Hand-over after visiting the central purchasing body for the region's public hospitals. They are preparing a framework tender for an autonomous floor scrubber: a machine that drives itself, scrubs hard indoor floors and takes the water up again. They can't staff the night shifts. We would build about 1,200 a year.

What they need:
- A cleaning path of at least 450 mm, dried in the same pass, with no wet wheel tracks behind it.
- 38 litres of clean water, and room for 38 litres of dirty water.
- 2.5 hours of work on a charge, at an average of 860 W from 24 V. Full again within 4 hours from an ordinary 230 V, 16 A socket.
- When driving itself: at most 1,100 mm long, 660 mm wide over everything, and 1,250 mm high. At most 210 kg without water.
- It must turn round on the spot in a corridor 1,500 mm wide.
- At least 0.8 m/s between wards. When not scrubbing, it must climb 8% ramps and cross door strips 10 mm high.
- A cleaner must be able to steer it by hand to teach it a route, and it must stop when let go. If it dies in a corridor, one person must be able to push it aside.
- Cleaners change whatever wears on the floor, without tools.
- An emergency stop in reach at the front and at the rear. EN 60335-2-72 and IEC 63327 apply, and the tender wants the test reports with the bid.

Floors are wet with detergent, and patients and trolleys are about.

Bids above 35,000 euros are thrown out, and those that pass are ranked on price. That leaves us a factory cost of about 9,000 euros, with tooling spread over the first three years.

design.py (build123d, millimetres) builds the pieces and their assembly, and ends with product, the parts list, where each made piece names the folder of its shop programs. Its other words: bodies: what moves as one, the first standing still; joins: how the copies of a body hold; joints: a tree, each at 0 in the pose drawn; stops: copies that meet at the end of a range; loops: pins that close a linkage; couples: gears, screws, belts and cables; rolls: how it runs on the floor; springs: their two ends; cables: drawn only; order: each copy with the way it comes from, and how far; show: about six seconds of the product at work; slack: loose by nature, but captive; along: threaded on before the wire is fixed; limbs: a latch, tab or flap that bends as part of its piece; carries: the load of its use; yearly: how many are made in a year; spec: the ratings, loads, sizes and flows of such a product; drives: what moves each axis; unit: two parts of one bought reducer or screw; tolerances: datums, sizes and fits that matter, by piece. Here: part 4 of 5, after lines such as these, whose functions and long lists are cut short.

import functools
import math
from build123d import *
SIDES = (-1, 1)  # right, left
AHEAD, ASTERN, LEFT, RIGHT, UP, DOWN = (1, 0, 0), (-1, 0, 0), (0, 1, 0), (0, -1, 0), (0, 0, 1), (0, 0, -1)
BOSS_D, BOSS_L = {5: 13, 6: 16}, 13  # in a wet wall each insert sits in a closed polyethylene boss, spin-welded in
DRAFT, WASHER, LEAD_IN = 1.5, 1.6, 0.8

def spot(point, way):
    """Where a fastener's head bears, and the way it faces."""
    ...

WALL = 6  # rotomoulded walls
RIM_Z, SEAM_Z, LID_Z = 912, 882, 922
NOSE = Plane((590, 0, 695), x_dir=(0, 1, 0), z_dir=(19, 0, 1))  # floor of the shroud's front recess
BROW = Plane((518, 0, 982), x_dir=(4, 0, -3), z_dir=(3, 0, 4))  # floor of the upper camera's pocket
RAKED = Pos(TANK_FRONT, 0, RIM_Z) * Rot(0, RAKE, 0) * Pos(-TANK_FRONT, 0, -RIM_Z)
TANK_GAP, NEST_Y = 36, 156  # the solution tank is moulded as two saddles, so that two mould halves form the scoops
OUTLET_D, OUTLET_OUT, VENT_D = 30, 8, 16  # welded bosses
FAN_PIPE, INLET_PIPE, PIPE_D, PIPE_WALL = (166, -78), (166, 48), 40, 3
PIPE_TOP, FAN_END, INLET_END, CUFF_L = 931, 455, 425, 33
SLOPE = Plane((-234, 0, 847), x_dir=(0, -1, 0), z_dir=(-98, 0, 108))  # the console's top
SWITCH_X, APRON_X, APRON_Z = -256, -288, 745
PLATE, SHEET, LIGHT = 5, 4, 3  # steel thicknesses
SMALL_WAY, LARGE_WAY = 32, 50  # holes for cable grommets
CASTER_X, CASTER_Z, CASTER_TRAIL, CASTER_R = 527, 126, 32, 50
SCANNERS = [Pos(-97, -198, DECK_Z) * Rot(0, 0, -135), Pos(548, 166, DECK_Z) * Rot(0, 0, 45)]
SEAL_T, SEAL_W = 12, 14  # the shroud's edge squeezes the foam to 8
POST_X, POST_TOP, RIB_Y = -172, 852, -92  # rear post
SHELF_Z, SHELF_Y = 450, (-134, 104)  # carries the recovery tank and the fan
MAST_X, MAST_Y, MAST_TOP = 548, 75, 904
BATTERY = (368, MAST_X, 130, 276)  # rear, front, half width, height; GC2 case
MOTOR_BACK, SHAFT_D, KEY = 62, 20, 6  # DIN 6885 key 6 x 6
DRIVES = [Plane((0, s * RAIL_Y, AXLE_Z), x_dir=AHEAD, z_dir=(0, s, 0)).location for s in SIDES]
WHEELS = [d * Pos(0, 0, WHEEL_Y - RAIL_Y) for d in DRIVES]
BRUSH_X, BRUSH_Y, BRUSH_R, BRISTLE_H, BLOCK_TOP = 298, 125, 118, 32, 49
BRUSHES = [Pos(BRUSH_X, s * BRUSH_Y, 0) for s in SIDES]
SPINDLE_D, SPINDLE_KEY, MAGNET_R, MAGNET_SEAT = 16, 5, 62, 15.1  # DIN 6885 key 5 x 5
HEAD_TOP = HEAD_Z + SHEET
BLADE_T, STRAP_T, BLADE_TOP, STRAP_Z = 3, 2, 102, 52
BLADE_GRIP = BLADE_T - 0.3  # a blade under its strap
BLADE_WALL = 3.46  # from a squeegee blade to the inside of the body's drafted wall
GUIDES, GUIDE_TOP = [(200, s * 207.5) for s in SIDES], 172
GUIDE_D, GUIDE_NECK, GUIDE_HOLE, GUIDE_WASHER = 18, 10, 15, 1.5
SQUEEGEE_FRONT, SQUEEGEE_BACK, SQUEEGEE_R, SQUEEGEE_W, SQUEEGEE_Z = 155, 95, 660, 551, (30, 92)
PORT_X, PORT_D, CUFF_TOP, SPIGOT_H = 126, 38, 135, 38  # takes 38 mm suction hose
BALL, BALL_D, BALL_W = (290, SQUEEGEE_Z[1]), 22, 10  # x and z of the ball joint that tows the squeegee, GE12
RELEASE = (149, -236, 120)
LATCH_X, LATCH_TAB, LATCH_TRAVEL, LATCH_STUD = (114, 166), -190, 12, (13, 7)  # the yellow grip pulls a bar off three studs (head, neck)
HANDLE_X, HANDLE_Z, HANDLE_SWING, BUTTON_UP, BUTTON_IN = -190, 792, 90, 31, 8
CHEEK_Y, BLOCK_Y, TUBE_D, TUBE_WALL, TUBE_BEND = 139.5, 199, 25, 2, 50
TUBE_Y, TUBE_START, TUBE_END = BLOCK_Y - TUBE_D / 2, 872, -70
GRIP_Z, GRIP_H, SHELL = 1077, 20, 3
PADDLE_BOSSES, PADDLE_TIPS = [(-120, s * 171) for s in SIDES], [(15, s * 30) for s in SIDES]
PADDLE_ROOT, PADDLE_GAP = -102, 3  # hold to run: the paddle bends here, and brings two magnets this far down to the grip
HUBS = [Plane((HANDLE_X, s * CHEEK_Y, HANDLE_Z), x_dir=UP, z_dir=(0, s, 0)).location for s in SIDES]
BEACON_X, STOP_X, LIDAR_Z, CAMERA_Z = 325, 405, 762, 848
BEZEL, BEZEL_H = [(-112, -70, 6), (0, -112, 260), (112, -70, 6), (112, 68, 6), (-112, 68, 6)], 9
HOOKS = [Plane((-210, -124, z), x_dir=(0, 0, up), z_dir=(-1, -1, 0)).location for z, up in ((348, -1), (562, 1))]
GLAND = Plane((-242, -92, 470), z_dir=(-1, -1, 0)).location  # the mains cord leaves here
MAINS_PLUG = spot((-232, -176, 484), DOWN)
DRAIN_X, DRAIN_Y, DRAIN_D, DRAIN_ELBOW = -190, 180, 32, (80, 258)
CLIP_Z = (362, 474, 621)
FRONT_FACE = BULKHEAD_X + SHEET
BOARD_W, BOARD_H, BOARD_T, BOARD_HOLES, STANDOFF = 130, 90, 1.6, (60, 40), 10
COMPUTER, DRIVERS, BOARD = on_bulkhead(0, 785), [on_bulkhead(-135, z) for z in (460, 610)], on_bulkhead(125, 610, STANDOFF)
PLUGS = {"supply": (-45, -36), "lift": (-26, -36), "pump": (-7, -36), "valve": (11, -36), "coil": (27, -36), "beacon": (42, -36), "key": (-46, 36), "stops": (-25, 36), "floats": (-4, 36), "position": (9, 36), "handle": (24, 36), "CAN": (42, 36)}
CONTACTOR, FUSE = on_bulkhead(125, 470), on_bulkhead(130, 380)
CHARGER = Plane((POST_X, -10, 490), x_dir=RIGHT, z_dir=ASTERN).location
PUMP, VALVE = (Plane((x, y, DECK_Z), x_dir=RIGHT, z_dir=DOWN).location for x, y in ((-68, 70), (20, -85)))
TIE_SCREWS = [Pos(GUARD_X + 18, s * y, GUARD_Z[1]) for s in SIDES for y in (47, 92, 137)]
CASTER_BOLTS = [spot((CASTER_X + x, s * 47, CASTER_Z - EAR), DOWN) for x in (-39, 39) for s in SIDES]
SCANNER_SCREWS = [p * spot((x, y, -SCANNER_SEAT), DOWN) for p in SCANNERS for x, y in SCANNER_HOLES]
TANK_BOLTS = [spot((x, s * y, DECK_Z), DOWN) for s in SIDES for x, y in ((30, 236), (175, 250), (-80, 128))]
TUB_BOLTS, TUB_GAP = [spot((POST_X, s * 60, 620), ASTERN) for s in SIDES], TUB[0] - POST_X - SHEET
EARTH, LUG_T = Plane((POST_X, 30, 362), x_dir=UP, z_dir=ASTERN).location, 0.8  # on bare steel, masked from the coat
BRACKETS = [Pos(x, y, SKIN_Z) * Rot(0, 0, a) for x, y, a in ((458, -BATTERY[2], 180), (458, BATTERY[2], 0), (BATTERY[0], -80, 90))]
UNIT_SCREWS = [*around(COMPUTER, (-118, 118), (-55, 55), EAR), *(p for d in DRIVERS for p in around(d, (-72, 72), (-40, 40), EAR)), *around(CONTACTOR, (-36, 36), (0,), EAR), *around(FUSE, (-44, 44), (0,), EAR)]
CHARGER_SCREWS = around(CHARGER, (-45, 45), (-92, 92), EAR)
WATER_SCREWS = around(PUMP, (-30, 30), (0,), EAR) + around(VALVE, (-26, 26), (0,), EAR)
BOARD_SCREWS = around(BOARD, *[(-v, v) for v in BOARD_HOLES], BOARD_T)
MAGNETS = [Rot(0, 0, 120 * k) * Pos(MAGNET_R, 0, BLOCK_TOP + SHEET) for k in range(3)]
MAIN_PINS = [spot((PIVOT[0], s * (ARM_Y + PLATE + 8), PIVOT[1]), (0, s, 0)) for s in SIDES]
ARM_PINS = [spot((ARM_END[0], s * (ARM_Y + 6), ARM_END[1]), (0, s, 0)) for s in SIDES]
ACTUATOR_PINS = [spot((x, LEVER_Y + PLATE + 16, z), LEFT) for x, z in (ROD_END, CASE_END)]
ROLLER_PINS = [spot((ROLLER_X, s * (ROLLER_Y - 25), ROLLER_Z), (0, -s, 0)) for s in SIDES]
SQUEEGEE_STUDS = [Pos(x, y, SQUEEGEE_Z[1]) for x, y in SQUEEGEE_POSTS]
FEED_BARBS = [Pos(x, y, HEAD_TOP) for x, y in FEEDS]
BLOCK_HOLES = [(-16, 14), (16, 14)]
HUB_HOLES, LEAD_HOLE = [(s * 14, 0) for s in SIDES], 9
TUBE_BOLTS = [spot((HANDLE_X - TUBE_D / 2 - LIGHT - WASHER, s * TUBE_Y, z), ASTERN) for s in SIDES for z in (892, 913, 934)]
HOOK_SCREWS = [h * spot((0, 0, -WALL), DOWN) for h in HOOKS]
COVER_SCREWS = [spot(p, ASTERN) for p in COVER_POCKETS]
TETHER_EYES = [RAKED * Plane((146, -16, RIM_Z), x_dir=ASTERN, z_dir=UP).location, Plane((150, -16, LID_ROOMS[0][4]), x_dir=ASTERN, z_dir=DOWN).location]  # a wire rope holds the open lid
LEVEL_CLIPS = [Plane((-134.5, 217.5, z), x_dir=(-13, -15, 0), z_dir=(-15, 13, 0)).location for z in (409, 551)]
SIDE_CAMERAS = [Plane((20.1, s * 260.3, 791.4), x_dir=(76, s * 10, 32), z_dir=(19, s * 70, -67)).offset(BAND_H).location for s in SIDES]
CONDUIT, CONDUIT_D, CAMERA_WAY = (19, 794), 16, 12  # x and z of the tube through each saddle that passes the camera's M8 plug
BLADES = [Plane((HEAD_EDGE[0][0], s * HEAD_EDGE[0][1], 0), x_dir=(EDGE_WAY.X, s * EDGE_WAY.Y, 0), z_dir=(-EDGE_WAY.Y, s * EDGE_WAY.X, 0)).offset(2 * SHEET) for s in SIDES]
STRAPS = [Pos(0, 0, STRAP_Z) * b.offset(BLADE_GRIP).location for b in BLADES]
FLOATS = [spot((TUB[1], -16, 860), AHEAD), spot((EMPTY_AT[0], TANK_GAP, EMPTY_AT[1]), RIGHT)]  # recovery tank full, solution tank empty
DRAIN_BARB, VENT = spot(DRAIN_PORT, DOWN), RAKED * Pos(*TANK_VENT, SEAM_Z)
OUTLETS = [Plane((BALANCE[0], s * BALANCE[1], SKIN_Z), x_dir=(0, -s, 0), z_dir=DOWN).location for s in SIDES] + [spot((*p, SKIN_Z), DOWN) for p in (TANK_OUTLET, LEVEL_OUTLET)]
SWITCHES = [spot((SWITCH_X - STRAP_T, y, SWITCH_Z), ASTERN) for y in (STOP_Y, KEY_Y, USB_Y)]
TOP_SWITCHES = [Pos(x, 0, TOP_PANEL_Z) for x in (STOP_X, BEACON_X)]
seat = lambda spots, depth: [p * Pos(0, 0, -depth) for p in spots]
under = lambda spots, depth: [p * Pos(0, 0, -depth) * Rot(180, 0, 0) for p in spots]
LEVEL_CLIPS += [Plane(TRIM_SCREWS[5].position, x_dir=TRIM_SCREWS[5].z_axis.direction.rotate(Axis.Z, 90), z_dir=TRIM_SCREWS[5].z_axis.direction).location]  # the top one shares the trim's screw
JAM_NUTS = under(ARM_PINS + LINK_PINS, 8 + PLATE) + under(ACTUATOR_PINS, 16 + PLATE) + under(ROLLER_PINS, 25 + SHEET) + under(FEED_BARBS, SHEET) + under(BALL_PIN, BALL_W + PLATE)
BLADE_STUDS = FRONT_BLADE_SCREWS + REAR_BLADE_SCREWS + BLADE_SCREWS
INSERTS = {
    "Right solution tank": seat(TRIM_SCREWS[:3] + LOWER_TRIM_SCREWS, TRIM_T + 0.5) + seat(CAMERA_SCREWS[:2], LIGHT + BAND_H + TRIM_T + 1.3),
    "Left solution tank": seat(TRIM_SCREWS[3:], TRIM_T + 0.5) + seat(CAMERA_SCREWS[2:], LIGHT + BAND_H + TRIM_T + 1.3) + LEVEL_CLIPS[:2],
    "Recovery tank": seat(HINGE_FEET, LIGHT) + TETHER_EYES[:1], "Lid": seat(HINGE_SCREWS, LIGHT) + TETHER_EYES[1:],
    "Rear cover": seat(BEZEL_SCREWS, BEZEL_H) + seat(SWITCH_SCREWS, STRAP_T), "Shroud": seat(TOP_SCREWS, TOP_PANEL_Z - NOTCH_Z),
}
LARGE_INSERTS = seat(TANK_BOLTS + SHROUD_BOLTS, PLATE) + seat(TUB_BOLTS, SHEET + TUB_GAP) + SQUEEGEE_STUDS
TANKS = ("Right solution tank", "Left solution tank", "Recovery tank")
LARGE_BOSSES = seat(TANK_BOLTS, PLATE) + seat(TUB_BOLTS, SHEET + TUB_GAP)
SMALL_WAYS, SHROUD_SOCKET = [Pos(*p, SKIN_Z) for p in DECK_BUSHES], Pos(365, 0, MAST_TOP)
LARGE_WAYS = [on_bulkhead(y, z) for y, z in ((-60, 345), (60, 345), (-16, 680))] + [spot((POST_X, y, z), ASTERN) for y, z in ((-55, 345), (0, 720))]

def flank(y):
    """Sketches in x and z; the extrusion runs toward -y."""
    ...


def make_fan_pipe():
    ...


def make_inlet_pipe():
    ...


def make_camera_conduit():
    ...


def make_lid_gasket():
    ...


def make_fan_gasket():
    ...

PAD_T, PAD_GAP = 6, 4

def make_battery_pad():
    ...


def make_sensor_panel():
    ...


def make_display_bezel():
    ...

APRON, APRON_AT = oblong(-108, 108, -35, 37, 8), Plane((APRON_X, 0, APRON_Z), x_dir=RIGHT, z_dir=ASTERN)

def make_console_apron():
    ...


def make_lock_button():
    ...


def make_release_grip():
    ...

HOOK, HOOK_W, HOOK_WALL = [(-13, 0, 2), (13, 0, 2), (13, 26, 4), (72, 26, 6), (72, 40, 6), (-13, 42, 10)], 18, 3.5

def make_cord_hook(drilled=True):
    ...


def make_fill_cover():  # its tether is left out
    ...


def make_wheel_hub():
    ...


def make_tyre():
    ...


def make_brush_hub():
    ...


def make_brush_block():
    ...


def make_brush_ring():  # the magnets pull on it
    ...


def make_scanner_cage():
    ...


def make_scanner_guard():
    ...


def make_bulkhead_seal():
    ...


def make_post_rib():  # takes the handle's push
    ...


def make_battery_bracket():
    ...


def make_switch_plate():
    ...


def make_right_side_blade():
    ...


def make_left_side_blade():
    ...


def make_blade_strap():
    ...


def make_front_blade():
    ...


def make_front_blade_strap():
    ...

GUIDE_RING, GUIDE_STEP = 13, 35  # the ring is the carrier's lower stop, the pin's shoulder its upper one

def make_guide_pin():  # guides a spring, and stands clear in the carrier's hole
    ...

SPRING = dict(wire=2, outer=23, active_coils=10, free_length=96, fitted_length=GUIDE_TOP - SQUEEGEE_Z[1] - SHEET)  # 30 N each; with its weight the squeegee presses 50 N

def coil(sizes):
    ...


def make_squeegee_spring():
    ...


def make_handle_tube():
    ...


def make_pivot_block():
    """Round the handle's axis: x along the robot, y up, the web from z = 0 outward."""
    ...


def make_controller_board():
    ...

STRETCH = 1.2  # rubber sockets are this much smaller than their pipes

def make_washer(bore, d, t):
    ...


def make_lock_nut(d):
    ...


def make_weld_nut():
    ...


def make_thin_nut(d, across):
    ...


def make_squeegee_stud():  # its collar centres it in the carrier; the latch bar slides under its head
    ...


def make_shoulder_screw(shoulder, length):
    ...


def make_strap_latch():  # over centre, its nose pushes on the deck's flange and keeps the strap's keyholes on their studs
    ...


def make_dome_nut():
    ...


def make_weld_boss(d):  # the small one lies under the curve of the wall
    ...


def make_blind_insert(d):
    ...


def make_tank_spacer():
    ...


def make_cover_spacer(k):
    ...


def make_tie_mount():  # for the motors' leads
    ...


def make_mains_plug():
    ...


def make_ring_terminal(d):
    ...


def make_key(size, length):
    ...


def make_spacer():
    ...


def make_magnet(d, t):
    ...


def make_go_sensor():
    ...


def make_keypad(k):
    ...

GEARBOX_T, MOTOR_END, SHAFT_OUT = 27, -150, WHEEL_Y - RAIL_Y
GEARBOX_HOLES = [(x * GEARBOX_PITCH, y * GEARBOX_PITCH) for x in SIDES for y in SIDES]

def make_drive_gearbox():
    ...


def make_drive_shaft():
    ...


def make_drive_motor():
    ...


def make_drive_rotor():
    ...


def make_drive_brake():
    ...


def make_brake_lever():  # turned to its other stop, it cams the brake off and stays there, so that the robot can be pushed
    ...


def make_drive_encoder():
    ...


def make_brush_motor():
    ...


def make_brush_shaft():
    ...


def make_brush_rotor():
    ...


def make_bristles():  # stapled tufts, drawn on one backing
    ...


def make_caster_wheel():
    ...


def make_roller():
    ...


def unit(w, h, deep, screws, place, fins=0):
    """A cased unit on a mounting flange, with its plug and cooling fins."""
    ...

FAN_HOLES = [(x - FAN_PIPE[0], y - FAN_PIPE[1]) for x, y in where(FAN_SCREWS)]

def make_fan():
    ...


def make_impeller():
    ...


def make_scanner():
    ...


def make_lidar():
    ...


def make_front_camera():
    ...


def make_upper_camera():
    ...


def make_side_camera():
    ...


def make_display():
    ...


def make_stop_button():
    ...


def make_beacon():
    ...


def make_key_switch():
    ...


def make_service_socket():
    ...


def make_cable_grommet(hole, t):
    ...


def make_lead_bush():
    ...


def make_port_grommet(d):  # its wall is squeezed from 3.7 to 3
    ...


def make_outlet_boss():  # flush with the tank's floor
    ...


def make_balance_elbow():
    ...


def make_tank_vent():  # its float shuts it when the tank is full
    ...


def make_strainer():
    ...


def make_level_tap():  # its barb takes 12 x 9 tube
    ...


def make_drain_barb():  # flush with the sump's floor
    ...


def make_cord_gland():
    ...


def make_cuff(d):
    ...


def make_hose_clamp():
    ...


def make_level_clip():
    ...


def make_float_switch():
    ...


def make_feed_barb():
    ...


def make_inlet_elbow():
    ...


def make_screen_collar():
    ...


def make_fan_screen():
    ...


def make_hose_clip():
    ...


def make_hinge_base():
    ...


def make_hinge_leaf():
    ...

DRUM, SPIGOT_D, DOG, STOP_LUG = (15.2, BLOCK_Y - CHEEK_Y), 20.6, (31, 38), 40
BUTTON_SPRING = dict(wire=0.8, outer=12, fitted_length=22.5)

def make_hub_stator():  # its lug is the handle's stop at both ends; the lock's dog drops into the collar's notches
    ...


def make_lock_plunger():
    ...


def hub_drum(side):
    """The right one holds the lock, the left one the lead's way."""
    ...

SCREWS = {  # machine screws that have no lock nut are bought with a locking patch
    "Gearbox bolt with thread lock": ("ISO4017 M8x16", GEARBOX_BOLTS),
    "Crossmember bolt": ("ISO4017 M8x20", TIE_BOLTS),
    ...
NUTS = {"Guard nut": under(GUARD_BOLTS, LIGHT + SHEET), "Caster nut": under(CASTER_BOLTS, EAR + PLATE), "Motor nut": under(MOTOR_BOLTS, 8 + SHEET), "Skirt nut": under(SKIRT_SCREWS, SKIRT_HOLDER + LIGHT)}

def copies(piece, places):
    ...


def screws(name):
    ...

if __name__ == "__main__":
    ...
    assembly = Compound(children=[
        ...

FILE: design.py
        *copies(make_roller(), under(ROLLER_PINS, 0.2)),  # Roller
        *copies(make_scanner_cage(), SCANNERS),  # Scanner cage
        *copies(make_scanner_guard(), SCANNERS),  # Scanner guard
        *copies(make_scanner(), SCANNERS),  # Scanner
        *copies(make_bulkhead_seal(), [Plane.YZ.offset(FRONT_FACE).location, Pos(FRONT_FACE + SEAL_T, 0, 0) * Rot(0, 0, 180) * Plane.YZ.location]),  # Bulkhead seal
        *copies(make_battery_bracket(), BRACKETS),  # Battery bracket
        *copies(make_battery_pad(), seat(BRACKETS, PAD_T - PAD_GAP - BATTERY[3])),  # Battery pad
        *copies(make_cable_grommet(SMALL_WAY, PLATE), SMALL_WAYS),  # Small grommet
        *copies(make_cable_grommet(LARGE_WAY, SHEET), LARGE_WAYS),  # Large grommet
        Pos(PORT_X, 0, CUFF_TOP - CUFF_L) * make_cuff(PORT_D),  # Hose cuff-1
        Pos(*INLET_PIPE, INLET_END - 5) * make_cuff(PIPE_D),  # Pipe cuff-1
        *copies(make_hose_clamp(), [Pos(PORT_X, 0, CUFF_TOP - 22), Pos(*INLET_PIPE, INLET_END + 6)]),  # Hose clamp
        spot((FAN_PIPE[0] - 69, FAN_PIPE[1], SHELF_Z - 28), ASTERN) * make_washer(30 - STRETCH, 37, 30),  # Exhaust cuff-1
        *copies(make_shoulder_screw(BLADE_GRIP + STRAP_T, 10), BLADE_STUDS),  # Blade stud
        *copies(make_strap_latch(), STRAPS),  # Strap latch
        *copies(make_lock_nut(5), under(BLADE_STUDS[:8], BLADE_GRIP + STRAP_T + BLADE_WALL)),  # Blade nut
        *copies(make_lock_nut(5), under(HOOK_SCREWS, WALL + HOOK_WALL + 0.1)),  # Hook nut
        *copies(make_weld_nut(), NUTS["Guard nut"]),  # Guard nut
        *copies(make_lock_nut(10), NUTS["Caster nut"]),  # Caster nut
        *copies(make_lock_nut(6), NUTS["Motor nut"]),  # Motor nut
        *copies(make_lock_nut(6), NUTS["Skirt nut"]),  # Skirt nut
        *copies(make_thin_nut(10, 16), JAM_NUTS),  # Jam nut
        flank(RIB_Y).location * make_post_rib(),  # Post rib-1
        EARTH * make_ring_terminal(4),  # Earth lug-1
        *copies(make_ring_terminal(5), TETHER_EYES),  # Tether eye
        *copies(make_washer(6.4, 18, WASHER), TANK_BOLTS),  # Tank washer
        *copies(make_tank_spacer(), seat(TUB_BOLTS, SHEET + TUB_GAP)),  # Tank spacer
        *copies(make_cover_spacer(0), seat(COVER_SCREWS[:2], WALL)),  # Long spacer
        seat(COVER_SCREWS, WALL)[2] * make_cover_spacer(2),  # Short spacer-1
        *copies(make_tie_mount(), seat(TIE_SCREWS, SHEET)),  # Tie mount
        *copies(make_washer(10.5, 20, 2), CASTER_BOLTS),  # Caster washer
        MAINS_PLUG * make_mains_plug(),  # Mains plug-1
        *copies(make_squeegee_stud(), SQUEEGEE_STUDS),  # Squeegee stud
        *copies(make_drive_gearbox(), DRIVES),  # Drive gearbox
        *copies(make_drive_shaft(), DRIVES),  # Drive shaft
        *copies(make_drive_motor(), DRIVES),  # Drive motor
        *copies(make_drive_rotor(), DRIVES),  # Drive rotor
        *copies(make_drive_brake(), DRIVES),  # Drive brake
        *copies(make_brake_lever(), DRIVES),  # Brake lever
        *copies(make_drive_encoder(), DRIVES),  # Drive encoder
        *copies(make_washer(25, 33, 16), seat(DRIVES, -3)),  # Output bearing
        *copies(make_washer(15, 32, 9), seat(DRIVES, 28)),  # Inner bearing
        *copies(make_washer(10, 26, 8), [d * Pos(-MOTOR_BACK, 0, -146) for d in DRIVES]),  # Rotor bearing
        *copies(make_wheel_hub(), WHEELS),  # Wheel hub
        *copies(make_tyre(), WHEELS),  # Tyre
        *copies(make_key(KEY, 32), [w * Pos(6.5 + KEY / 2, 0, 8) for w in WHEELS]),  # Wheel key
        *copies(make_washer(8.4, 24, 2), [*seat(WHEELS, -45), *seat(BRUSHES, -34)]),  # Hub washer
        spot((CASTER_X - CASTER_TRAIL, 0, CASTER_R), LEFT) * make_caster_wheel(),  # Caster wheel-1
        *copies(make_brush_motor(), BRUSHES),  # Brush motor
        *copies(make_brush_shaft(), BRUSHES),  # Brush shaft
        *copies(make_brush_rotor(), BRUSHES),  # Brush rotor
        *copies(make_brush_hub(), BRUSHES),  # Brush hub
        *copies(make_brush_block(), BRUSHES),  # Brush block
        *copies(make_washer(16, 35, 11), [p for z in (70, 82) for p in seat(BRUSHES, -z)]),  # Spindle bearing
        *copies(make_bristles(), BRUSHES),  # Bristles
        *copies(make_brush_ring(), seat(BRUSHES, -BLOCK_TOP)),  # Brush ring
        *copies(make_key(SPINDLE_KEY, 20), [b * Pos(5 + SPINDLE_KEY / 2, 0, 40) for b in BRUSHES]),  # Brush key
        *copies(make_magnet(15, 4), [b * m for b in BRUSHES for m in MAGNETS]),  # Magnet
        *copies(make_feed_barb(), FEED_BARBS),  # Feed barb
        BLADES[0].location * make_right_side_blade(),  # Right side blade-1
        BLADES[1].location * make_left_side_blade(),  # Left side blade-1
        *copies(make_blade_strap(), STRAPS),  # Blade strap
        *copies(make_guide_pin(), [Pos(x, y, HEAD_TOP) for x, y in GUIDES]),  # Guide pin
        *copies(make_squeegee_spring(), [Pos(x, y, GUIDE_TOP - SPRING["fitted_length"]) for x, y in GUIDES]),  # Squeegee spring
        *copies(make_washer(6.4, 25, GUIDE_WASHER), [Pos(x, y, GUIDE_TOP) for x, y in GUIDES]),  # Guide washer
        *copies(make_washer(GUIDE_NECK + 0.2, 20, GUIDE_RING), [Pos(x, y, HEAD_TOP) for x, y in GUIDES]),  # Guide ring
        Plane.YZ.offset(SQUEEGEE_FRONT).location * make_front_blade(),  # Front blade-1
        Plane.YZ.offset(SQUEEGEE_FRONT + BLADE_GRIP).location * make_front_blade_strap(),  # Front blade strap-1
        Plane(RELEASE, x_dir=AHEAD, z_dir=RIGHT).location * make_release_grip(),  # Release grip-1
        COMPUTER * unit(216, 150, 52, UNIT_SCREWS[:4], COMPUTER, 11),  # Navigation computer-1
        DRIVERS[0] * unit(126, 104, 36, UNIT_SCREWS[4:8], DRIVERS[0], 7),  # Brush and fan driver-1
        DRIVERS[1] * unit(126, 104, 36, UNIT_SCREWS[8:12], DRIVERS[1], 7),  # Traction driver-1
        CONTACTOR * unit(56, 60, 62, UNIT_SCREWS[12:14], CONTACTOR),  # Contactor-1
        FUSE * unit(72, 28, 30, UNIT_SCREWS[14:], FUSE),  # Main fuse-1
        CHARGER * unit(116, 168, 48, CHARGER_SCREWS, CHARGER, 9),  # Charger-1
        PUMP * unit(46, 50, 70, WATER_SCREWS[:2], PUMP),  # Water pump-1
        VALVE * unit(38, 36, 52, WATER_SCREWS[2:], VALVE),  # Water valve-1
        BOARD * make_controller_board(),  # Controller board-1
        *copies(make_spacer(), seat(BOARD_SCREWS, BOARD_T + STANDOFF)),  # Spacer
        Pos(*FAN_PIPE, SHELF_Z) * make_fan(),  # Fan-1
        Pos(*FAN_PIPE, SHELF_Z) * make_impeller(),  # Impeller-1
        Pos(*FAN_PIPE, SHELF_Z + LIGHT) * make_fan_gasket(),  # Fan gasket-1
        Pos(*FAN_PIPE, FAN_END) * make_fan_pipe(),  # Fan pipe-1
        Pos(*INLET_PIPE, INLET_END) * make_inlet_pipe(),  # Inlet pipe-1
        *copies(make_camera_conduit(), [Plane((CONDUIT[0], s * NEST_Y, CONDUIT[1]), x_dir=(-19, 0, 67), z_dir=(0, s, 0)).location for s in SIDES]),  # Camera conduit
        GLAND * make_cord_gland(),  # Cord gland-1
        under([GLAND], WALL)[0] * make_thin_nut(16, 22),  # Gland nut-1
        Pos(*FAN_PIPE, PIPE_TOP) * make_fan_screen(),  # Fan screen-1
        Pos(*FAN_PIPE, PIPE_TOP) * make_screen_collar(),  # Screen collar-1
        Pos(*INLET_PIPE, PIPE_TOP) * make_inlet_elbow(),  # Inlet elbow-1
        *copies(make_port_grommet(20), FLOATS),  # Port grommet
        *copies(make_outlet_boss(), OUTLETS),  # Outlet boss
        *copies(make_weld_boss(6), LARGE_BOSSES),  # Large boss
        *copies(make_weld_boss(5), [p for name in TANKS for p in INSERTS[name]]),  # Small boss
        VENT * make_tank_vent(),  # Tank vent-1
        *copies(make_level_clip(), LEVEL_CLIPS),  # Level clip
        DRAIN_BARB * make_drain_barb(),  # Drain barb-1
        *copies(make_float_switch(), FLOATS),  # Float switch
        OUTLETS[2] * make_strainer(),  # Strainer-1
        OUTLETS[3] * make_level_tap(),  # Level tap-1
        *copies(make_balance_elbow(), OUTLETS[:2]),  # Balance elbow
        *copies(make_blind_insert(6), LARGE_INSERTS),  # Blind insert
        *copies(make_blind_insert(5), [p for spots in INSERTS.values() for p in spots]),  # Small insert
        RAKED * Pos(0, 0, RIM_Z) * make_lid_gasket(),  # Lid gasket-1
        RAKED * make_fill_cover(),  # Fill cover-1
        RAKED * make_hinge_base(),  # Hinge base-1
        RAKED * make_hinge_leaf(),  # Hinge leaf-1
        NOSE.location * make_sensor_panel(),  # Sensor panel-1
        Plane((MAST_X + SHEET, 0, LIDAR_Z), x_dir=LEFT, z_dir=AHEAD).location * make_lidar(),  # Lidar-1
        Plane((MAST_X + SHEET, 0, CAMERA_Z), x_dir=LEFT, z_dir=AHEAD).location * make_front_camera(),  # Front camera-1
        BROW.location * make_upper_camera(),  # Upper camera-1
        *copies(make_side_camera(), SIDE_CAMERAS),  # Side camera
        *copies(make_stop_button(), [TOP_SWITCHES[0], SWITCHES[0]]),  # Stop button
        TOP_SWITCHES[1] * make_beacon(),  # Beacon-1
        SWITCHES[1] * make_key_switch(),  # Key switch-1
        SWITCHES[2] * make_service_socket(),  # Service socket-1
        *copies(make_thin_nut(22, 27), [*under(TOP_SWITCHES, SHELL), *under(SWITCHES, STRAP_T), *under([SHROUD_SOCKET], SHEET)]),  # Panel nut
        Plane.YZ.offset(SWITCH_X - STRAP_T).location * make_switch_plate(),  # Switch plate-1
        SLOPE.location * make_display_bezel(),  # Display bezel-1
        SLOPE.location * make_display(),  # Display-1
        SLOPE.offset(BEZEL_H).location * make_keypad(0),  # Keypad-1
        SLOPE.offset(BEZEL_H).location * make_keypad(1),  # Side keypad-1

        Pos(PADDLE_TIPS[0][0] + 1, 0, GRIP_Z + GRIP_H - SHELL) * make_go_sensor(),  # Go sensor-1
        *copies(make_magnet(6, 3), [Pos(x, y, GRIP_Z + GRIP_H + PADDLE_GAP) for x, y in PADDLE_TIPS]),  # Paddle magnet
        APRON_AT.location * make_console_apron(),  # Console apron-1
        *copies(make_cord_hook(), [h * Rot(90, 0, 0) for h in HOOKS]),  # Cord hook
        *copies(make_hose_clip(), [Pos(DRAIN_X, DRAIN_Y, z) for z in CLIP_Z]),  # Hose clip
        *copies(make_hub_stator(), HUBS),  # Hub stator
        under(HUBS, SHEET)[1] * make_lead_bush(),  # Lead bush-1
        HUBS[0] * make_lock_plunger(),  # Lock plunger-1
        HUBS[0] * Pos(BUTTON_UP, 0, DRUM[1] + 5 - BUTTON_SPRING["fitted_length"]) * coil(BUTTON_SPRING),  # Lock spring-1
        HUBS[0] * hub_drum(-1),  # Right hub drum-1
        HUBS[1] * hub_drum(1),  # Left hub drum-1
        HUBS[0] * Pos(BUTTON_UP, 0, DRUM[1] + 4) * make_lock_button(),  # Lock button-1
        *copies(make_lock_button(), [h * Pos(0, 0, DRUM[1] + 4) for h in HUBS]),  # Pivot cap
        *copies(make_pivot_block(), [Plane((HANDLE_X, s * BLOCK_Y, HANDLE_Z), x_dir=(-s, 0, 0), z_dir=(0, s, 0)).location for s in SIDES]),  # Pivot block
        *copies(make_handle_tube(), [Pos(0, s * TUBE_Y, 0) for s in SIDES]),  # Handle tube
        *copies(make_washer(6.4, 12, WASHER), [p for depth in (WASHER, TUBE_D + 2 * LIGHT + 2 * WASHER) for p in seat(TUBE_BOLTS, depth)]),  # Tube washer
        *copies(make_dome_nut(), [*under(TUBE_BOLTS, TUBE_D + 2 * LIGHT + 2 * WASHER)]),  # Dome nut
        *screws("Gearbox bolt with thread lock"),  # Gearbox bolt with thread lock
        *screws("Crossmember bolt"),  # Crossmember bolt
        *screws("Guard bolt"),  # Guard bolt
        *screws("Caster bolt"),  # Caster bolt
        *screws("Scanner screw"),  # Scanner screw
        *screws("Tank bolt"),  # Tank bolt
        *screws("Shroud bolt"),  # Shroud bolt
        *screws("Mast bolt"),  # Mast bolt
        *screws("Mast screw"),  # Mast screw
        *screws("Battery bolt"),  # Battery bolt
        *screws("Recovery tank bolt"),  # Recovery tank bolt
        *screws("Earth screw"),  # Earth screw
        *screws("Unit screw"),  # Unit screw
        *screws("Charger screw"),  # Charger screw
        *screws("Pump screw"),  # Pump screw
        *screws("Board screw"),  # Board screw
        *screws("Fan screw"),  # Fan screw
        *screws("Lidar screw"),  # Lidar screw
        *screws("Motor bolt"),  # Motor bolt
        *screws("Ring screw"),  # Ring screw
        *screws("Guide screw with thread lock"),  # Guide screw with thread lock
        *screws("Release screw"),  # Release screw
        *screws("Hub bolt"),  # Hub bolt
        *screws("Block screw"),  # Block screw
        *screws("Tube bolt"),  # Tube bolt
        *screws("Tube screw"),  # Tube screw
        *screws("Grip screw"),  # Grip screw
        *screws("Paddle screw"),  # Paddle screw
        *screws("Sensor panel screw"),  # Sensor panel screw
        *screws("Top panel screw"),  # Top panel screw
        *screws("Stay screw"),  # Stay screw
        *screws("Tether screw"),  # Tether screw
        *screws("Upper camera screw"),  # Upper camera screw
        *screws("Bezel screw"),  # Bezel screw
        *screws("Apron screw"),  # Apron screw
        *screws("Switch plate screw"),  # Switch plate screw
        *screws("Hook screw"),  # Hook screw
        *screws("Clip screw"),  # Clip screw
        *screws("Cover screw"),  # Cover screw
        *screws("Tie screw"),  # Tie screw
        *screws("Hinge screw"),  # Hinge screw
        *screws("Trim screw"),  # Trim screw
        *screws("Level clip screw"),  # Level clip screw
        *screws("Side camera screw"),  # Side camera screw
        *screws("Skirt screw"),  # Skirt screw
        *screws("Wheel screw with thread lock"),  # Wheel screw with thread lock
        *screws("Brush hub screw with thread lock"),  # Brush hub screw with thread lock
    ])

# ---------------------------------------------------------------- product
TEAL, GREY, PALE, DARK, BLACK, YELLOW, COATED = "#0b7f8c plastic", "#77787a plastic", "#8e8f91 plastic", "#4a4b4d plastic", "#232425 plastic", "#f2b307 plastic", "#2b2c2e paint"
MADE = {
    ("mild steel S235", COATED): "Deck plate, Rear rail, Front rail, Crossmember, Rear guard, Right corner guard, Left corner guard, Caster box, Bumper plate, Bumper band, Scanner cage, Scanner guard, Bulkhead, Rear post, Post rib, Tank shelf, Sensor mast, Battery bracket, Switch plate, Link hanger, Actuator lug, Scrub deck, Arm lug, Link post, Lift arm, Lift lever, Upper link, Squeegee carrier, Squeegee lug, Squeegee drawbar, Hose spigot, Shroud stay, Pivot block, Handle tube",
    ("stainless steel 304", COATED): "Blade strap, Front blade strap, Rear blade strap",
    ("structural steel S355", COATED): "Lift bar",
    ("stainless steel 430", "stainless steel"): "Brush ring",
    ("stainless steel 303", "stainless steel"): "Guide pin",
    ("stainless steel 304", "stainless steel"): "Squeegee spring, Latch spring, Latch bar",
    ("aluminium A380", "#77787a paint"): "Wheel hub",
    ("aluminium A380", "#c4c6c8 paint"): "Brush hub",
    ("HDPE", TEAL): "Shroud, Right solution tank, Left solution tank, Recovery tank",
    ("HDPE", GREY): "Lid",
    ("HDPE", DARK): "Rear cover",
    ("HDPE", BLACK): "Fan pipe, Inlet pipe, Camera conduit",
    ("ABS", BLACK): "Right upper trim, Left upper trim, Lower trim, Sensor panel, Top panel, Display bezel, Console apron",
    ("ABS", PALE): "Lower grip, Upper grip, Grip paddle",
    ("ABS", "#e9e7e0 plastic"): "Brush block",
    ("PA6-GF30", GREY): "Cord hook",
    ("PP-GF30", YELLOW): "Squeegee body",
    ("PP", YELLOW): "Debris basket, Release grip, Lock button",
    ("rubber NR", "#6d6e70 rubber"): "Tyre",
    ("rubber NR", "#c8553d rubber"): "Front blade, Rear blade",
    ("rubber NBR", "#0f7fb8 rubber"): "Right side blade, Left side blade",
    ("rubber EPDM", "#3a3b3d rubber"): "Fill cover",
    ("foam", "black foam"): "Fan gasket, Bulkhead seal, Battery pad, Panel gasket, Port seal",
    ("FR4", "green"): "Controller board",
}


def bought(name, finish, grams, material="steel", threads=(), **more):
    return {"bought": name, "finish": finish, "grams": grams, "material": material, **({"threads": list(threads)} if threads else {}), **more}


def thread(d, a, b, male=False):
    return {"male": male, "d": d, "pitch": {3: 0.5, 4: 0.7, 5: 0.8, 6: 1, 8: 1.25, 10: 1.5, 16: 1.5, 20: 1.5, 22: 1.5}[d], "from": list(a), "to": list(b)}


tapped = lambda d, places, z0, z1: [thread(d, (x, y, z0), (x, y, z1)) for x, y in places]
shoulder_bolt = lambda length: bought(f"stainless shoulder bolt 12 x {length}, M10, with thread lock", "stainless steel", 20 + length, "stainless steel 304", [thread(10, (0, 0, -length), (0, 0, -length - 10), True)])
NECK = [thread(22, (0, 0, 0), (0, 0, -12), True)]
NIPPLE = [thread(20, (0, 0, OUTLET_OUT), (0, 0, -4), True)]
shoulder_screw = lambda shoulder, length: bought(f"stainless shoulder screw 6 x {shoulder:g}, M5 x {length:g}, with thread lock", "stainless steel", round(1.3 + 0.22 * shoulder + 0.15 * length, 1), "stainless steel 304", [thread(5, (0, 0, -shoulder), (0, 0, -shoulder - length), True)])
STAINLESS = {"material": "stainless steel 304", "finish": "stainless steel"}
WET_SCREWS = ("Ring screw", "Brush hub screw with thread lock", "Guide screw with thread lock", "Release screw", "Tether screw", "Hinge screw")  # A2
TRACTION = "traction motor 24 V 250 W, gearbox 24:1, spring-applied brake 2 N m with hand release, encoder 1024 lines"
SCRUB = "brush motor 24 V 250 W with Hall encoder, planetary gearbox 14:1"
CASTER, HINGE = "swivel caster 100 x 38, polyurethane, 150 kg", "stainless lid hinge 124 long with 95 degree stop"
ACTUATOR = "linear actuator 24 V 30 W, 1000 N, self-locking lead screw, rod eye that slides 24 against a spring, end switches and potentiometer"
FAN, LOCK = "bypass vacuum fan motor 24 V 450 W, brushless with Hall encoder", "pair of handle pivots with stops for 120 N m each and spigots for 25 x 2 tube, push-button lock on the right, cable way on the left"
SCREEN_CAGE, BALL_JOINT = "stainless mesh intake screen on a rubber collar for 40 mm pipe", "stainless spherical plain bearing GE12, 12 x 22 x 10, PTFE-lined"
BOUGHT = {
    "Drive gearbox": bought(TRACTION, "aluminium", 1100, "aluminium A380", tapped(8, GEARBOX_HOLES, 0, -13)),
    "Drive shaft": bought(TRACTION, "steel", 750, "steel C45", tapped(8, [(0, 0)], SHAFT_OUT + 44.5, SHAFT_OUT + 22)),
    "Drive motor": bought(TRACTION, "zinc steel", 2300), "Drive rotor": bought(TRACTION, "copper", 1700),
    "Drive brake": bought(TRACTION, "steel", 350), "Drive encoder": bought(TRACTION, "aluminium", 120, "aluminium A380"),
    "Brake lever": bought(TRACTION, "zinc steel", 45), "Output bearing": bought(TRACTION, "steel", 40), "Inner bearing": bought(TRACTION, "steel", 30), "Rotor bearing": bought(TRACTION, "steel", 19),
    "Brush motor": bought(SCRUB, "black paint", 3100, "aluminium A380"), "Brush rotor": bought(SCRUB, "copper", 1600),
    "Brush shaft": bought(SCRUB, "stainless steel", 450, "stainless steel 304", tapped(8, [(0, 0)], 36.5, 56)), "Spindle bearing": bought(SCRUB, "steel", 45),
    "Caster plate": bought(CASTER, "zinc steel", 500), "Caster fork": bought(CASTER, "zinc steel", 500), "Caster wheel": bought(CASTER, "#77787a rubber", 400, "TPU"),
    "Actuator case": bought(ACTUATOR, "aluminium", 1150, "aluminium 6063-T6"), "Actuator rod": bought(ACTUATOR, "chrome", 300, "steel C45"), "Rod slider": bought(ACTUATOR, "bronze", 17, "phosphor bronze"), "Pressure spring": bought(ACTUATOR, "stainless steel", 4, "stainless steel 304"),
    "Fan": bought(FAN, BLACK, 1700, "PA6-GF30", tapped(4, FAN_HOLES, 0, -10.5)), "Impeller": bought(FAN, "aluminium", 900),
    "Hinge base": bought(HINGE, COATED, 200, "stainless steel 304"), "Hinge leaf": bought(HINGE, COATED, 150, "stainless steel 304"),
    "Hub stator": bought(LOCK, COATED, 280, "cast steel", tapped(8, HUB_HOLES, 0, 14)),
    **{f"{side} hub drum": bought(LOCK, COATED, 330, "aluminium A380", tapped(5, [p[::-1] for p in BLOCK_HOLES], DRUM[1], DRUM[1] - 11)) for side in ("Right", "Left")},
    "Lock plunger": bought(LOCK, "zinc steel", 23, "steel C45"), "Lock spring": bought(LOCK, "stainless steel", 1, "stainless steel 304"),
    "Go sensor": bought("two-channel Hall switch 3.3 V, sealed, self-adhesive", BLACK, 8, "PBT-GF30"), "Paddle magnet": {"bought": "MAGNET 6x3"},
    "Keypad": bought("self-adhesive membrane keypad, three keys, with tail", DARK, 3, "PET"), "Side keypad": bought("self-adhesive membrane keypad, two keys, with tail", DARK, 2, "PET"),
    "Shroud socket": bought("keyed 16-way panel socket M22 with its plug, IP67", BLACK, 40, "PA6", NECK),
    "Ball race": bought(BALL_JOINT, "stainless steel", 8, "stainless steel 420"), "Ball": bought(BALL_JOINT, "stainless steel", 9, "stainless steel 420"),
    "Lid gasket": bought("push-in bulb seal 12 x 18 with a ribbed foot, sponge EPDM, joined to a ring", "#1b1c1d rubber", 110, "rubber EPDM"),
    "Battery": bought("lithium-ion battery 24 V 120 Ah with protection circuit, thermistor and fused charge socket", "#3a3b3d plastic", 29000, "PC-ABS"),
    "Charger": bought("sealed charger 230 V to 24 V 1000 W with 6.3 A mains fuse, thermal cut-out and a 10 A drive-inhibit contact that opens on mains", "aluminium", 3600, "aluminium A380"),
    "Navigation computer": bought("navigation computer 24 V 60 W with modem and inertial sensor", "black anodised aluminium", 2800, "aluminium A380"),
    "Traction driver": bought("two-channel motor driver 24 V 2 x 40 A with brake outputs and encoder inputs, CAN", "aluminium", 900, "aluminium A380"),
    "Brush and fan driver": bought("three-channel motor driver 24 V 3 x 35 A, CAN", "aluminium", 900, "aluminium A380"),
    "Contactor": bought("main contactor 24 V 125 A", BLACK, 450, "PBT-GF30"), "Main fuse": bought("fuse block with a 100 A fuse, two 7.5 A fuses and a negative bar", BLACK, 160, "PBT-GF30"),
    "Water pump": bought("diaphragm pump 24 V 15 W, 1 L/min", BLACK, 480, "PP"), "Water valve": bought("solenoid valve 24 V 6 W, normally closed", BLACK, 180, "PP"),
    "Scanner": bought("2D lidar scanner 24 V 3 W, 270 degrees", BLACK, 160, "aluminium A380"),
    "Lidar": bought("3D lidar 24 V 7 W with dome window", "#121314 plastic", 280, "aluminium A380", tapped(4, [(x, y) for x in (-24, 24) for y in (-18, 18)], 0, 9)),
    "Front camera": bought("colour camera module 5 V", "#121314 plastic", 60, "PC", tapped(4, [(0, -10), (0, 10)], 0, 9)),
    "Upper camera": bought("shelf camera module 5 V", DARK, 60, "PC", tapped(4, [(0, -36), (0, 36)], 0, 9)),
    "Side camera": bought("depth camera module 5 V with M8 plug", "#121314 plastic", 40, "PC"),
    "Display": bought("7 inch touchscreen 24 V 6 W with keypad input, CAN", "#16222e plastic", 380, "glass"),
    "Stop button": bought("emergency stop button 22 mm, two break contacts 24 V 6 A", "#d81f3a plastic", 60, "PA6", NECK),
    "Beacon": bought("LED beacon 24 V 5 W, M22 stem", "#f1f1f3 plastic", 220, "PC", NECK),
    "Key switch": bought("key switch 22 mm", BLACK, 60, "PA6", NECK), "Service socket": bought("USB socket 22 mm with cap", DARK, 30, "PA6", NECK),
    "Panel nut": bought("panel nut M22 x 1.5", BLACK, 3, "PA6", tapped(22, [(0, 0)], 0, 5)),
    "Float switch": bought("float switch for a 20 mm grommet", "white plastic", 30, "PP"),
    "Strainer": bought("bowl strainer with shut-off, M20 x 1.5 with sealant", BLACK, 120, "PP", NIPPLE), "Level tap": bought("hose barb 9 mm, M20 x 1.5 with sealant", BLACK, 10, "PP", NIPPLE),
    "Balance elbow": bought("hose elbow 19 mm, M20 x 1.5 with sealant", BLACK, 14, "PP", NIPPLE), "Outlet boss": bought("spin-weld boss M20 x 1.5", BLACK, 6, "HDPE", tapped(20, [(0, 0)], OUTLET_OUT, -WALL)),
    "Drain barb": bought("spin-weld hose barb 30 mm", BLACK, 12, "HDPE"), "Tank vent": bought("spin-weld vent valve with float", BLACK, 5, "HDPE"),
    **{name: bought(f"spin-weld blind boss {BOSS_D[d]} x {BOSS_L} for an M{d} insert", TEAL, 2, "HDPE") for name, d in (("Large boss", 6), ("Small boss", 5))},
    "Hose clamp": bought("worm-drive hose clamp 40 to 60", "stainless steel", 22, "stainless steel 304"), "Tether eye": bought("swaged eye M5 for 2 mm wire rope", "stainless steel", 3, "stainless steel 304"),
    **{name: bought(size, "#1b1c1d rubber", grams, "rubber EPDM") for name, size, grams in (
        ("Port grommet", "tank grommet 20 mm, for a 26 mm hole", 4), ("Exhaust cuff", "hose cuff 30 mm", 14),
        ("Small grommet", "cable grommet for a 32 mm hole", 4), ("Large grommet", "cable grommet for a 50 mm hole", 6),
        ("Hose cuff", "hose cuff 38 mm", 22), ("Pipe cuff", "hose cuff 38 mm to 40 mm pipe", 20), ("Inlet elbow", "rubber return bend for 40 mm pipe", 120), ("Screen collar", SCREEN_CAGE, 8))},
    "Fan screen": bought(SCREEN_CAGE, "stainless steel", 60, "stainless steel 304"),
    "Cord gland": bought("cable gland M16 x 1.5 with long thread and cord grip", BLACK, 8, "PA6", [thread(16, (0, 0, 0), (0, 0, -15), True)]), "Gland nut": bought("gland nut M16 x 1.5", BLACK, 2, "PA6", tapped(16, [(0, 0)], 0, 5)),
    "Feed barb": bought("bulkhead hose barb 6 mm, M10", "brass", 12, "brass C360", [thread(10, (0, 0, 0), (0, 0, -10), True)]),
    "Level clip": bought("P-clip 12 mm", "white plastic", 2, "PA6"), "Lead bush": bought("ribbed cable bush for a 9 mm hole", BLACK, 0.2, "PA6"),
    "Earth lug": bought("ring terminal M4 with serrated eye", "tin", 1, "copper"),
    "Drain hose": bought("ribbed drain hose 32 mm with cuff, cap and worm-drive clamp", "#1b1c1d rubber", 380, "rubber EPDM"),
    "Hose clip": bought("snap hose clip 32 mm", DARK, 12, "PA6"),
    "Bristles": bought("nylon brush tufts 0.5 x 32", "#b9b29a plastic", 260, "PA6"), "Skirt": bought("nylon strip brush in its holder", "#2f3032 plastic", 650, "PA6"),
    "Roller": bought("polyurethane roller 46 x 23, plain bore 12", GREY, 45, "TPU"),
    "Pivot bolt": shoulder_bolt(8), "Actuator bolt": shoulder_bolt(16), "Roller axle": bought("stainless grooved axle 12 x 31, M10, with thread lock", "stainless steel", 33, "stainless steel 304", [thread(10, (0, 0, -25), (0, 0, -35), True)]),
    "Roller clip": bought("stainless spring clip for a grooved 12 mm pin, fitted by hand", "stainless steel", 2, "stainless steel 304"), "Ball bolt": shoulder_bolt(BALL_W),
    "Blade stud": shoulder_screw(BLADE_GRIP + STRAP_T, 10), "Latch screw": shoulder_screw(LIGHT + 0.3, 6), "Strap latch": bought("weld-on toggle latch 33 long", "stainless steel", 16, "stainless steel 304"),
    "Pivot bush": bought("flanged polymer bush 12 x 14 x 6", BLACK, 1, "acetal (POM)"), "Guide ring": bought("spacer 10.2 x 20 x 13", BLACK, 3, "PA6"), "Release spacer": bought("spacer 5.3 x 8 x 46", "stainless steel", 10, "stainless steel 304"),
    "Squeegee stud": bought("stainless latch stud 13 x 10, M6 x 8, with thread lock", "stainless steel", 9, "stainless steel 304", [thread(6, (0, 0, 0), (0, 0, -8), True)]),
    "Tank washer": bought("large washer ISO 7093 M6", "zinc steel", 3), "Mast dowel": {"bought": "ISO2338 6x10"},
    **{name: bought(f"hexagon spacer M4 x {n}, male and female", "stainless steel", n // 3, "stainless steel 304", [thread(4, (0, 0, -n), (0, 0, -n - 6), True), thread(4, (0, 0, 0), (0, 0, -10))]) for name, n in (("Long spacer", 70), ("Short spacer", 50))},
    "Tie mount": bought("cable tie mount with M4 thread", BLACK, 1, "PA6", tapped(4, [(0, 0)], 0, -7)), "Caster washer": {"bought": "ISO7089 M10"}, "Mains plug": bought("earthed mains plug 16 A, moulded on its cord", BLACK, 40, "PVC"),
    "Tank spacer": bought("hexagon spacer M6 x 20, male and female", "stainless steel", 13, "stainless steel 304", [thread(6, (0, 0, 0), (0, 0, -8), True), thread(6, (0, 0, TUB_GAP), (0, 0, TUB_GAP - 12))]),
    "Wheel key": bought("parallel key DIN 6885 6 x 6 x 32", "steel", 9), "Brush key": bought("stainless parallel key DIN 6885 5 x 5 x 20", "stainless steel", 4, "stainless steel 304"),
    "Hub washer": bought("large washer ISO 7093 M8", "stainless steel", 6, "stainless steel 304"), "Guide washer": bought("large washer 6.4 x 25 x 1.5", "stainless steel", 5, "stainless steel 304"),
    **{name: bought(f"knurled blind insert M{d}", "brass", d - 2, "brass C360", tapped(d, [(0, 0)], 0, -8.5)) for name, d in (("Blind insert", 6), ("Small insert", 5))},
    "Spacer": bought("hexagon spacer M3 x 10, male and female", "brass", 2, "brass C360", [thread(3, (0, 0, 0), (0, 0, -4), True), thread(3, (0, 0, STANDOFF), (0, 0, 3))]),
    "Magnet": {"bought": "MAGNET 15x4"}, "Tube washer": {"bought": "ISO7089 M6"}, "Dome nut": {"bought": "DIN1587 M6"}, "Jam nut": {"bought": "ISO4035 M10"},
    **{name + " nut": {"bought": f"ISO7040 M{d}", **(STAINLESS if name == "Blade" else {})} for name, d in (("Blade", 5), ("Hook", 5), ("Motor", 6), ("Skirt", 6), ("Caster", 10))},
    "Guard nut": bought("weld nut DIN 929 M8", COATED, 5, "mild steel S235", tapped(8, [(0, 0)], 0, 6.5)),
    **{name: {"bought": size, **(STAINLESS if name in WET_SCREWS else {})} for name, (size, _) in SCREWS.items()},
}


def names(text):
    """Copies from a list such as "Lid, Tyre 2, Key 1-4"; a name with no number means its first copy, or all of a set of screws."""
    out = []
    for item in text.split(", "):
        name, _, last = item.rpartition(" ")
        if not last[0].isdigit():
            name, last = item, f"1-{len(SCREWS[item][1])}" if item in SCREWS else "1"
        first, _, end = last.partition("-")
        out += [f"{name}-{k}" for k in range(int(first), int(end or first) + 1)]
    return out


def joined(kind, *pairs):
    """Joins from "A: B" lists: one copy to many, or copies pair by pair."""
    out = []
    for pair in pairs:
        a, b = map(names, pair.split(": "))
        out += [[p, q, kind] for p, q in zip(a * len(b) if len(a) == 1 else a, b)]
    return out


def put(text, way=UP, travel=300, **more):
    straight = {} if "path" in more else {"from": [round(v, 4) for v in Vector(way).normalized()], "travel": travel}
    return {"put": [text] if text[0] == "@" else names(text), **straight, **more}


def along(name, places, travel=40, first=1):
    """Steps that bring each copy in along its own axis."""
    ways = {}
    for k, place in enumerate(places):
        ways.setdefault(tuple(round(v, 4) for v in place.z_axis.direction), []).append(f"{name} {k + first}")
    return [put(", ".join(batch), way, travel) for way, batch in ways.items()]


def drive_in(name, first=1, last=None):
    size, places = SCREWS[name]
    return along(name, places[first - 1:last], float(size.split("x")[1]) + 4, first)


def inserts_in(moulding):
    """The numbers of the first and the last small insert in a moulding."""
    before = sum(len(INSERTS[name]) for name in list(INSERTS)[:list(INSERTS).index(moulding)])
    return before + 1, before + len(INSERTS[moulding])


def set_inserts(moulding):
    return [step for name in ["Small boss"] * (moulding in TANKS) + ["Small insert"] for step in along(name, INSERTS[moulding], 20, inserts_in(moulding)[0])]


def jam(first, last):
    return along("Jam nut", JAM_NUTS[first - 1:last], 12, first)


def group(name, steps, way=UP, travel=300, **more):
    return [{"group": name, "steps": steps}, put("@" + name, way, travel, **more)]


OUT = {1: RIGHT, 2: LEFT}
side_name = {1: "Right", 2: "Left"}
normal = lambda plane: tuple(plane.z_dir)
unhook = lambda k: [[round(v, 3) for v in way] for way in (BLADES[k - 1].x_dir * 6, BLADES[k - 1].z_dir * 40)]
LATCH = "Latch bar, Release spacer, Release grip, Release screw"
ORDER = [
    # the frame is welded and coated
    put("Deck plate"), put("Rear rail 1-2, Front rail 1-2, Caster box, Link hanger, Scanner cage 1-2", DOWN), put("Scanner guard 1", (-1, -1, 0)), put("Scanner guard 2", DOWN), *group("guard", [put("Rear guard"), put("Guard nut 1-4", AHEAD, 40)], ASTERN), put("Bumper plate", DOWN), put("Bumper band", AHEAD),
    put("Bulkhead, Rear post"), put("Tank shelf", RIGHT, 500), put("Actuator lug", AHEAD), put("Post rib", ASTERN),
    {"group": "scrub deck", "steps": [put("Scrub deck"), put("Arm lug 1-2, Link post, Squeegee lug")]},
    {"group": "carrier", "steps": [put("Squeegee carrier"), put("Hose spigot, Squeegee drawbar")]},
    {"group": "lift", "steps": [put("Lift bar"), put("Lift lever", RIGHT), put("Lift arm 1", RIGHT), put("Lift arm 2", LEFT), put("Pivot bush 3", LEFT, 20), put("Pivot bush 4", RIGHT, 20)]},
    # on a stand: scanners, water feed and lift
    put("Tie mount 1-6", DOWN, 20), *drive_in("Tie screw"), put("Scanner 1", path=[[60, 60, 0], [0, 0, -300]]), put("Scanner 2", path=[[-46, -46, 0], [-200, 0, 0], [0, 0, -300]]), *along("Scanner screw", SCANNER_SCREWS, 250),
    put("Small grommet 1-2"), *along("Large grommet", LARGE_WAYS), put("Water pump, Water valve", DOWN), *drive_in("Pump screw"),
    put("Pivot bush 1", LEFT, 20), put("Pivot bush 2", RIGHT, 20), put("@lift", DOWN), *along("Pivot bolt", MAIN_PINS, 25),
    *group("upper link", [put("Upper link"), put("Pivot bush 5-6", LEFT, 20)], RIGHT, 14), put("Pivot bolt 5", RIGHT, 22), *jam(3, 3),
    put("Actuator case, Actuator rod, Rod slider, Pressure spring", path=[[0, 11, 0], [0, 0, 900]]), *along("Actuator bolt", ACTUATOR_PINS, 30), *jam(5, 6),
    # electrics
    put("Navigation computer, Traction driver, Brush and fan driver, Contactor, Main fuse, Bulkhead seal 1", AHEAD, 400), put("Bulkhead seal 2", AHEAD, 400), *drive_in("Unit screw"),
    put("Spacer 1-4", AHEAD, 20), put("Controller board", AHEAD), *drive_in("Board screw"),
    put("Battery", AHEAD), *(step for k in (1, 2, 3) for step in group(f"bracket {k}", [put(f"Battery bracket {k}"), put(f"Battery pad {k}", DOWN, 100)])), *drive_in("Battery bolt"),
    *group("mast", [put("Sensor mast"), put("Shroud stay, Shroud socket"), put("Panel nut 6", DOWN, 40), put("Lidar, Front camera", AHEAD), *drive_in("Lidar screw")], AHEAD, 400), *drive_in("Mast bolt"), *drive_in("Mast screw"), put("Mast dowel 1-2", UP, 20),
    put("Charger", ASTERN), *drive_in("Charger screw"), put("Earth lug", ASTERN), *drive_in("Earth screw"), put("Long spacer 1-2, Short spacer", ASTERN, 20), put("Fan, Impeller", RIGHT, 400), *drive_in("Fan screw"), put("Exhaust cuff", ASTERN, 30), put("Fan gasket"),
    # tanks, each leak-tested with its bosses welded in
    *group("left tank", [
        put("Left solution tank"), put("Camera conduit 2", RIGHT, 120), put("Large boss 4-6, Outlet boss 2-4", DOWN, 20), put("Blind insert 4-6", DOWN, 20), *set_inserts("Left solution tank"),
        put("Port grommet 2", RIGHT, 20), put("Float switch 2", RIGHT, 80)], path=[[0, 0, 11], [0, 400, 0]]),
    *group("right tank", [
        put("Right solution tank"), put("Camera conduit 1", LEFT, 120), put("Large boss 1-3, Outlet boss 1", DOWN, 20), put("Blind insert 1-3", DOWN, 20), *set_inserts("Right solution tank"),
        put("Tank vent", RAKED.z_axis.direction, 40)], path=[[0, 0, 11], [0, -400, 0]]),
    put("Tank washer 1-6", DOWN, 10), *drive_in("Tank bolt"), put("Strainer", DOWN), put("Level tap, Balance elbow 1-2", path=[[0, 0, -16], [-200, 0, 0]]),
    *group("recovery", [
        put("Recovery tank"), put("Fan pipe, Inlet pipe", UP, 520), put("Drain barb", DOWN, 20), put("Large boss 7-8", ASTERN, 20), put("Blind insert 11-12", ASTERN, 20), *set_inserts("Recovery tank"),
        put("Tether eye 1"), *drive_in("Tether screw", 1, 1), put("Fan screen, Screen collar"), put("Inlet elbow"), put("Pipe cuff", DOWN, 40), put("Hose clamp 2", DOWN, 40),
        put("Tank spacer 1-2", ASTERN, 20), put("Port grommet 1", AHEAD, 20), put("Float switch 1", AHEAD, 80)], UP, 650),
    *drive_in("Recovery tank bolt"),
    put("Debris basket", path=[[-70, 0, 0], [0, 0, 200]]), put("Fill cover", RAKED.z_axis.direction),
    put("Right upper trim, Lower trim", RIGHT, 150), put("Left upper trim", LEFT, 150), *along("Level clip", LEVEL_CLIPS, 15), *drive_in("Trim screw"), *drive_in("Level clip screw"), *along("Side camera", SIDE_CAMERAS), *drive_in("Side camera screw"),
    put("Hinge base, Hinge leaf"), *drive_in("Hinge screw", 1, 2), *group("lid", [put("Lid"), *set_inserts("Lid"), put("Tether eye 2", DOWN), *drive_in("Tether screw", 2), put("Lid gasket", -RAKED.z_axis.direction)], RAKED.z_axis.direction), *drive_in("Hinge screw", 3),
    # handle hubs, console and handle
    put("Lead bush", RIGHT, 20), put("Hub stator 1, Right hub drum, Lock plunger, Lock spring", RIGHT, 100), put("Hub stator 2, Left hub drum", LEFT, 100), *drive_in("Hub bolt"),
    *group("console", [
        put("Rear cover"), *set_inserts("Rear cover"), *along("Cord gland", [GLAND]), *along("Gland nut", under([GLAND], WALL), 20), *along("Cord hook", HOOKS), *(put(f"Hook nut {k + 1}", hook.y_axis.direction, 20) for k, hook in enumerate(HOOKS)), *drive_in("Hook screw"), put("Console apron", ASTERN), *drive_in("Apron screw"),
        *group("switches", [put("Switch plate"), put("Stop button 2, Key switch, Service socket", ASTERN, 60), put("Panel nut 3-5", AHEAD, 60)], ASTERN, 100), *drive_in("Switch plate screw"),
        *group("display", [put("Display bezel"), put("Display", -SLOPE.z_dir), put("Keypad, Side keypad", SLOPE.z_dir)], SLOPE.z_dir, 100), *drive_in("Bezel screw")], ASTERN),
    *drive_in("Cover screw"), put("Mains plug", ASTERN), put("Hose clip 1-3", LEFT, 100), *drive_in("Clip screw"),
    put("Drain hose", in_place="threaded"),  # it is clamped on its barb before the tank goes in, hangs aside, and snaps into its clips last
    *(put(f"Pivot block {k}", OUT[k], 100) for k in OUT), *drive_in("Block screw"), put("Lock button, Pivot cap 1", RIGHT, 40), put("Pivot cap 2", LEFT, 40),
    *group("grip", [put("Lower grip"), put("Handle tube 1-2", path=[[0, 0, 300]]), *drive_in("Tube screw"), *group("upper grip", [put("Upper grip"), put("Go sensor", DOWN), *group("paddle", [put("Grip paddle"), put("Paddle magnet 1-2", DOWN, 20)]), *drive_in("Paddle screw")]), *drive_in("Grip screw")]),
    *(put(f"{name} {first + 3 * k - 3}-{first + 3 * k - 1}", OUT[k], 100) for k in OUT for name, first in (("Tube washer", 7), ("Dome nut", 1))), put("Tube washer 1-6", ASTERN, 10), *drive_in("Tube bolt"),
    # shroud; its leads are plugged in while it stands 200 forward
    *group("shroud", [
        put("Shroud"), put("Blind insert 7-10", DOWN, 20), *set_inserts("Shroud"), put("Sensor panel", NOSE.z_dir, 100), *drive_in("Sensor panel screw"), put("Upper camera", BROW.z_dir, 60), *drive_in("Upper camera screw"),
        *group("top panel", [put("Top panel"), put("Panel gasket", DOWN), put("Stop button 1, Beacon"), put("Panel nut 1-2", DOWN, 60)]), *drive_in("Top panel screw")], AHEAD, 500),
    *drive_in("Shroud bolt"), *drive_in("Stay screw"),
    # running gear, scrub head, skirt and brushes
    *(put(f"Drive gearbox {k}, Drive shaft {k}, Drive motor {k}, Drive rotor {k}, Drive brake {k}, Brake lever {k}, Drive encoder {k}, Output bearing {k}, Inner bearing {k}, Rotor bearing {k}", DOWN) for k in OUT),
    *drive_in("Gearbox bolt with thread lock"), put("Crossmember", DOWN), *drive_in("Crossmember bolt"),
    put("Right corner guard, Left corner guard", ASTERN), *drive_in("Guard bolt"),
    put("Wheel key 1-2", AHEAD, 12),
    *(step for k in OUT for step in (*group(f"wheel {k}", [put(f"Wheel hub {k}"), put(f"Tyre {k}", OUT[k], 80)], OUT[k], 80), put(f"Hub washer {k}", OUT[k], 20))), *drive_in("Wheel screw with thread lock"),
    *group("head", [
        put("@scrub deck"), put("Feed barb 1-2"), *jam(9, 10),
        *(step for k in OUT for step in (put(f"{side_name[k]} side blade", normal(BLADES[k - 1]), 40), *group(f"strap {k}", [put(f"Blade strap {k}"), put(f"Strap latch {k}", path=unhook(k))], path=unhook(k)))), *along("Blade stud", BLADE_STUDS[8:], 20, 9),
        *group("squeegee", [
            put("@carrier"), put("Ball race, Ball", RIGHT, 20), put("Port seal", DOWN, 20), put("Latch bar"), put("Latch screw 1-2", UP, 20),
            put("Latch spring"), put("Release spacer", RIGHT, 60), put("Release grip", RIGHT), *drive_in("Release screw"), put("Hose cuff"), put("Hose clamp 1"),
            *along("Roller axle", ROLLER_PINS), *jam(7, 8), *along("Roller", ROLLER_PINS), put("Roller clip 1-2", AHEAD, 30)]),
        put("Ball bolt", RIGHT, 25), *jam(11, 11), put("Guide ring 1-2", AHEAD, 40), put("Squeegee spring 1-2"), put("Guide pin 1-2"), put("Guide washer 1-2"), *drive_in("Guide screw with thread lock"),
        *(put(f"Brush motor {k}, Brush shaft {k}, Brush rotor {k}, Spindle bearing {k}, Spindle bearing {k + 2}") for k in OUT), *along("Motor nut", NUTS["Motor nut"], 20), *drive_in("Motor bolt"),
        put("Brush key 1-2", AHEAD, 12),
        *(step for k in OUT for step in group(f"brush hub {k}", [put(f"Brush hub {k}"), put(f"Magnet {3 * k - 2}-{3 * k}")], DOWN, 60)), put("Hub washer 3-4", DOWN, 20), *drive_in("Brush hub screw with thread lock")], DOWN),
    *along("Pivot bolt", ARM_PINS, 20, 3), put("Pivot bolt 6", RIGHT, 22), *(put(f"Jam nut {k + 1}", path=[[0, -12 * s, 0], [0, 0, 45], [0, 200 * s, 0]]) for k, s in enumerate(SIDES)), *jam(4, 4),
    put("Caster plate, Caster fork, Caster wheel", DOWN), put("Caster nut 1-4", path=[[0, 0, 30], [300, 0, 0]]), put("Caster washer 1-4", DOWN, 10), *drive_in("Caster bolt"),
    *group("squeegee body", [
        put("Squeegee body"), put("Blind insert 13-15", UP, 20), put("Squeegee stud 1-3", UP, 20), put("Front blade", AHEAD), put("Front blade strap", AHEAD), put("Rear blade", ASTERN), put("Rear blade strap", ASTERN),
        *(put(f"Blade nut {k + 1}", path=[[round(-v, 4) for v in p.z_axis.direction], [0, 0, 80]]) for k, p in enumerate(BLADE_STUDS[:8])), *along("Blade stud", BLADE_STUDS[:8], 20)],
        DOWN, aside={name: [0, -LATCH_TRAVEL, 0] for name in names(LATCH)}),
    put("Skirt", AHEAD), *along("Skirt nut", NUTS["Skirt nut"], 20), *drive_in("Skirt screw"),
    *(step for k in OUT for step in group(f"brush {k}", [put(f"Brush block {k}"), put(f"Bristles {k}", DOWN), put(f"Brush ring {k}"), *drive_in("Ring screw", 3 * k - 2, 3 * k)], DOWN, 100)),
]


def hinge(name, on, at, axis, moves=None, **more):
    return {"name": name, "type": "hinge", "on": on, "moves": moves or name, "at": list(at), "axis": list(axis), **more}


xz = lambda p, rise=0: (p[0], 0, p[1] + rise)
PAIR = ((1, -1, "right"), (2, 1, "left"))
BUTTON_AT = lambda out: (HANDLE_X, -CHEEK_Y - out, HANDLE_Z + BUTTON_UP)
PADDLE_TURN = round(math.degrees(PADDLE_GAP / (PADDLE_TIPS[0][0] + 5 - PADDLE_ROOT)), 1)


def cable(d, *points, finish="black rubber", end="frame", last=1):
    """A smooth run through points on the frame; the last ones may lie on another body. Its first and last stretch give its ends' directions."""
    points = [Vector(p) for p in points]
    legs = [b - a for a, b in zip(points, points[1:])]
    ways = [legs[0], *(a.normalized() / a.length + b.normalized() / b.length for a, b in zip(legs, legs[1:])), legs[-1]]
    return {"d": d, "finish": finish, "through": [[end if k >= len(points) - last else "frame", list(p), list(w.normalized())] for k, (p, w) in enumerate(zip(points, ways))]}


def plug(name):
    """From a plug of the board outward."""
    return [(BOARD * Pos(*PLUGS[name], z)).position for z in (BOARD_T + 7, BOARD_T + 18)]


def socket(y, z, across=0, out=0):
    """From the socket under a unit on the bulkhead downward."""
    return [(FRONT_FACE + 18 + out, y + across, z - drop) for drop in (0, 10)]


def way_back(y, dy, dz, z=345):
    """Backward through a hole in the bulkhead."""
    return [(x, y + dy, z + dz) for x in (270, 242)]
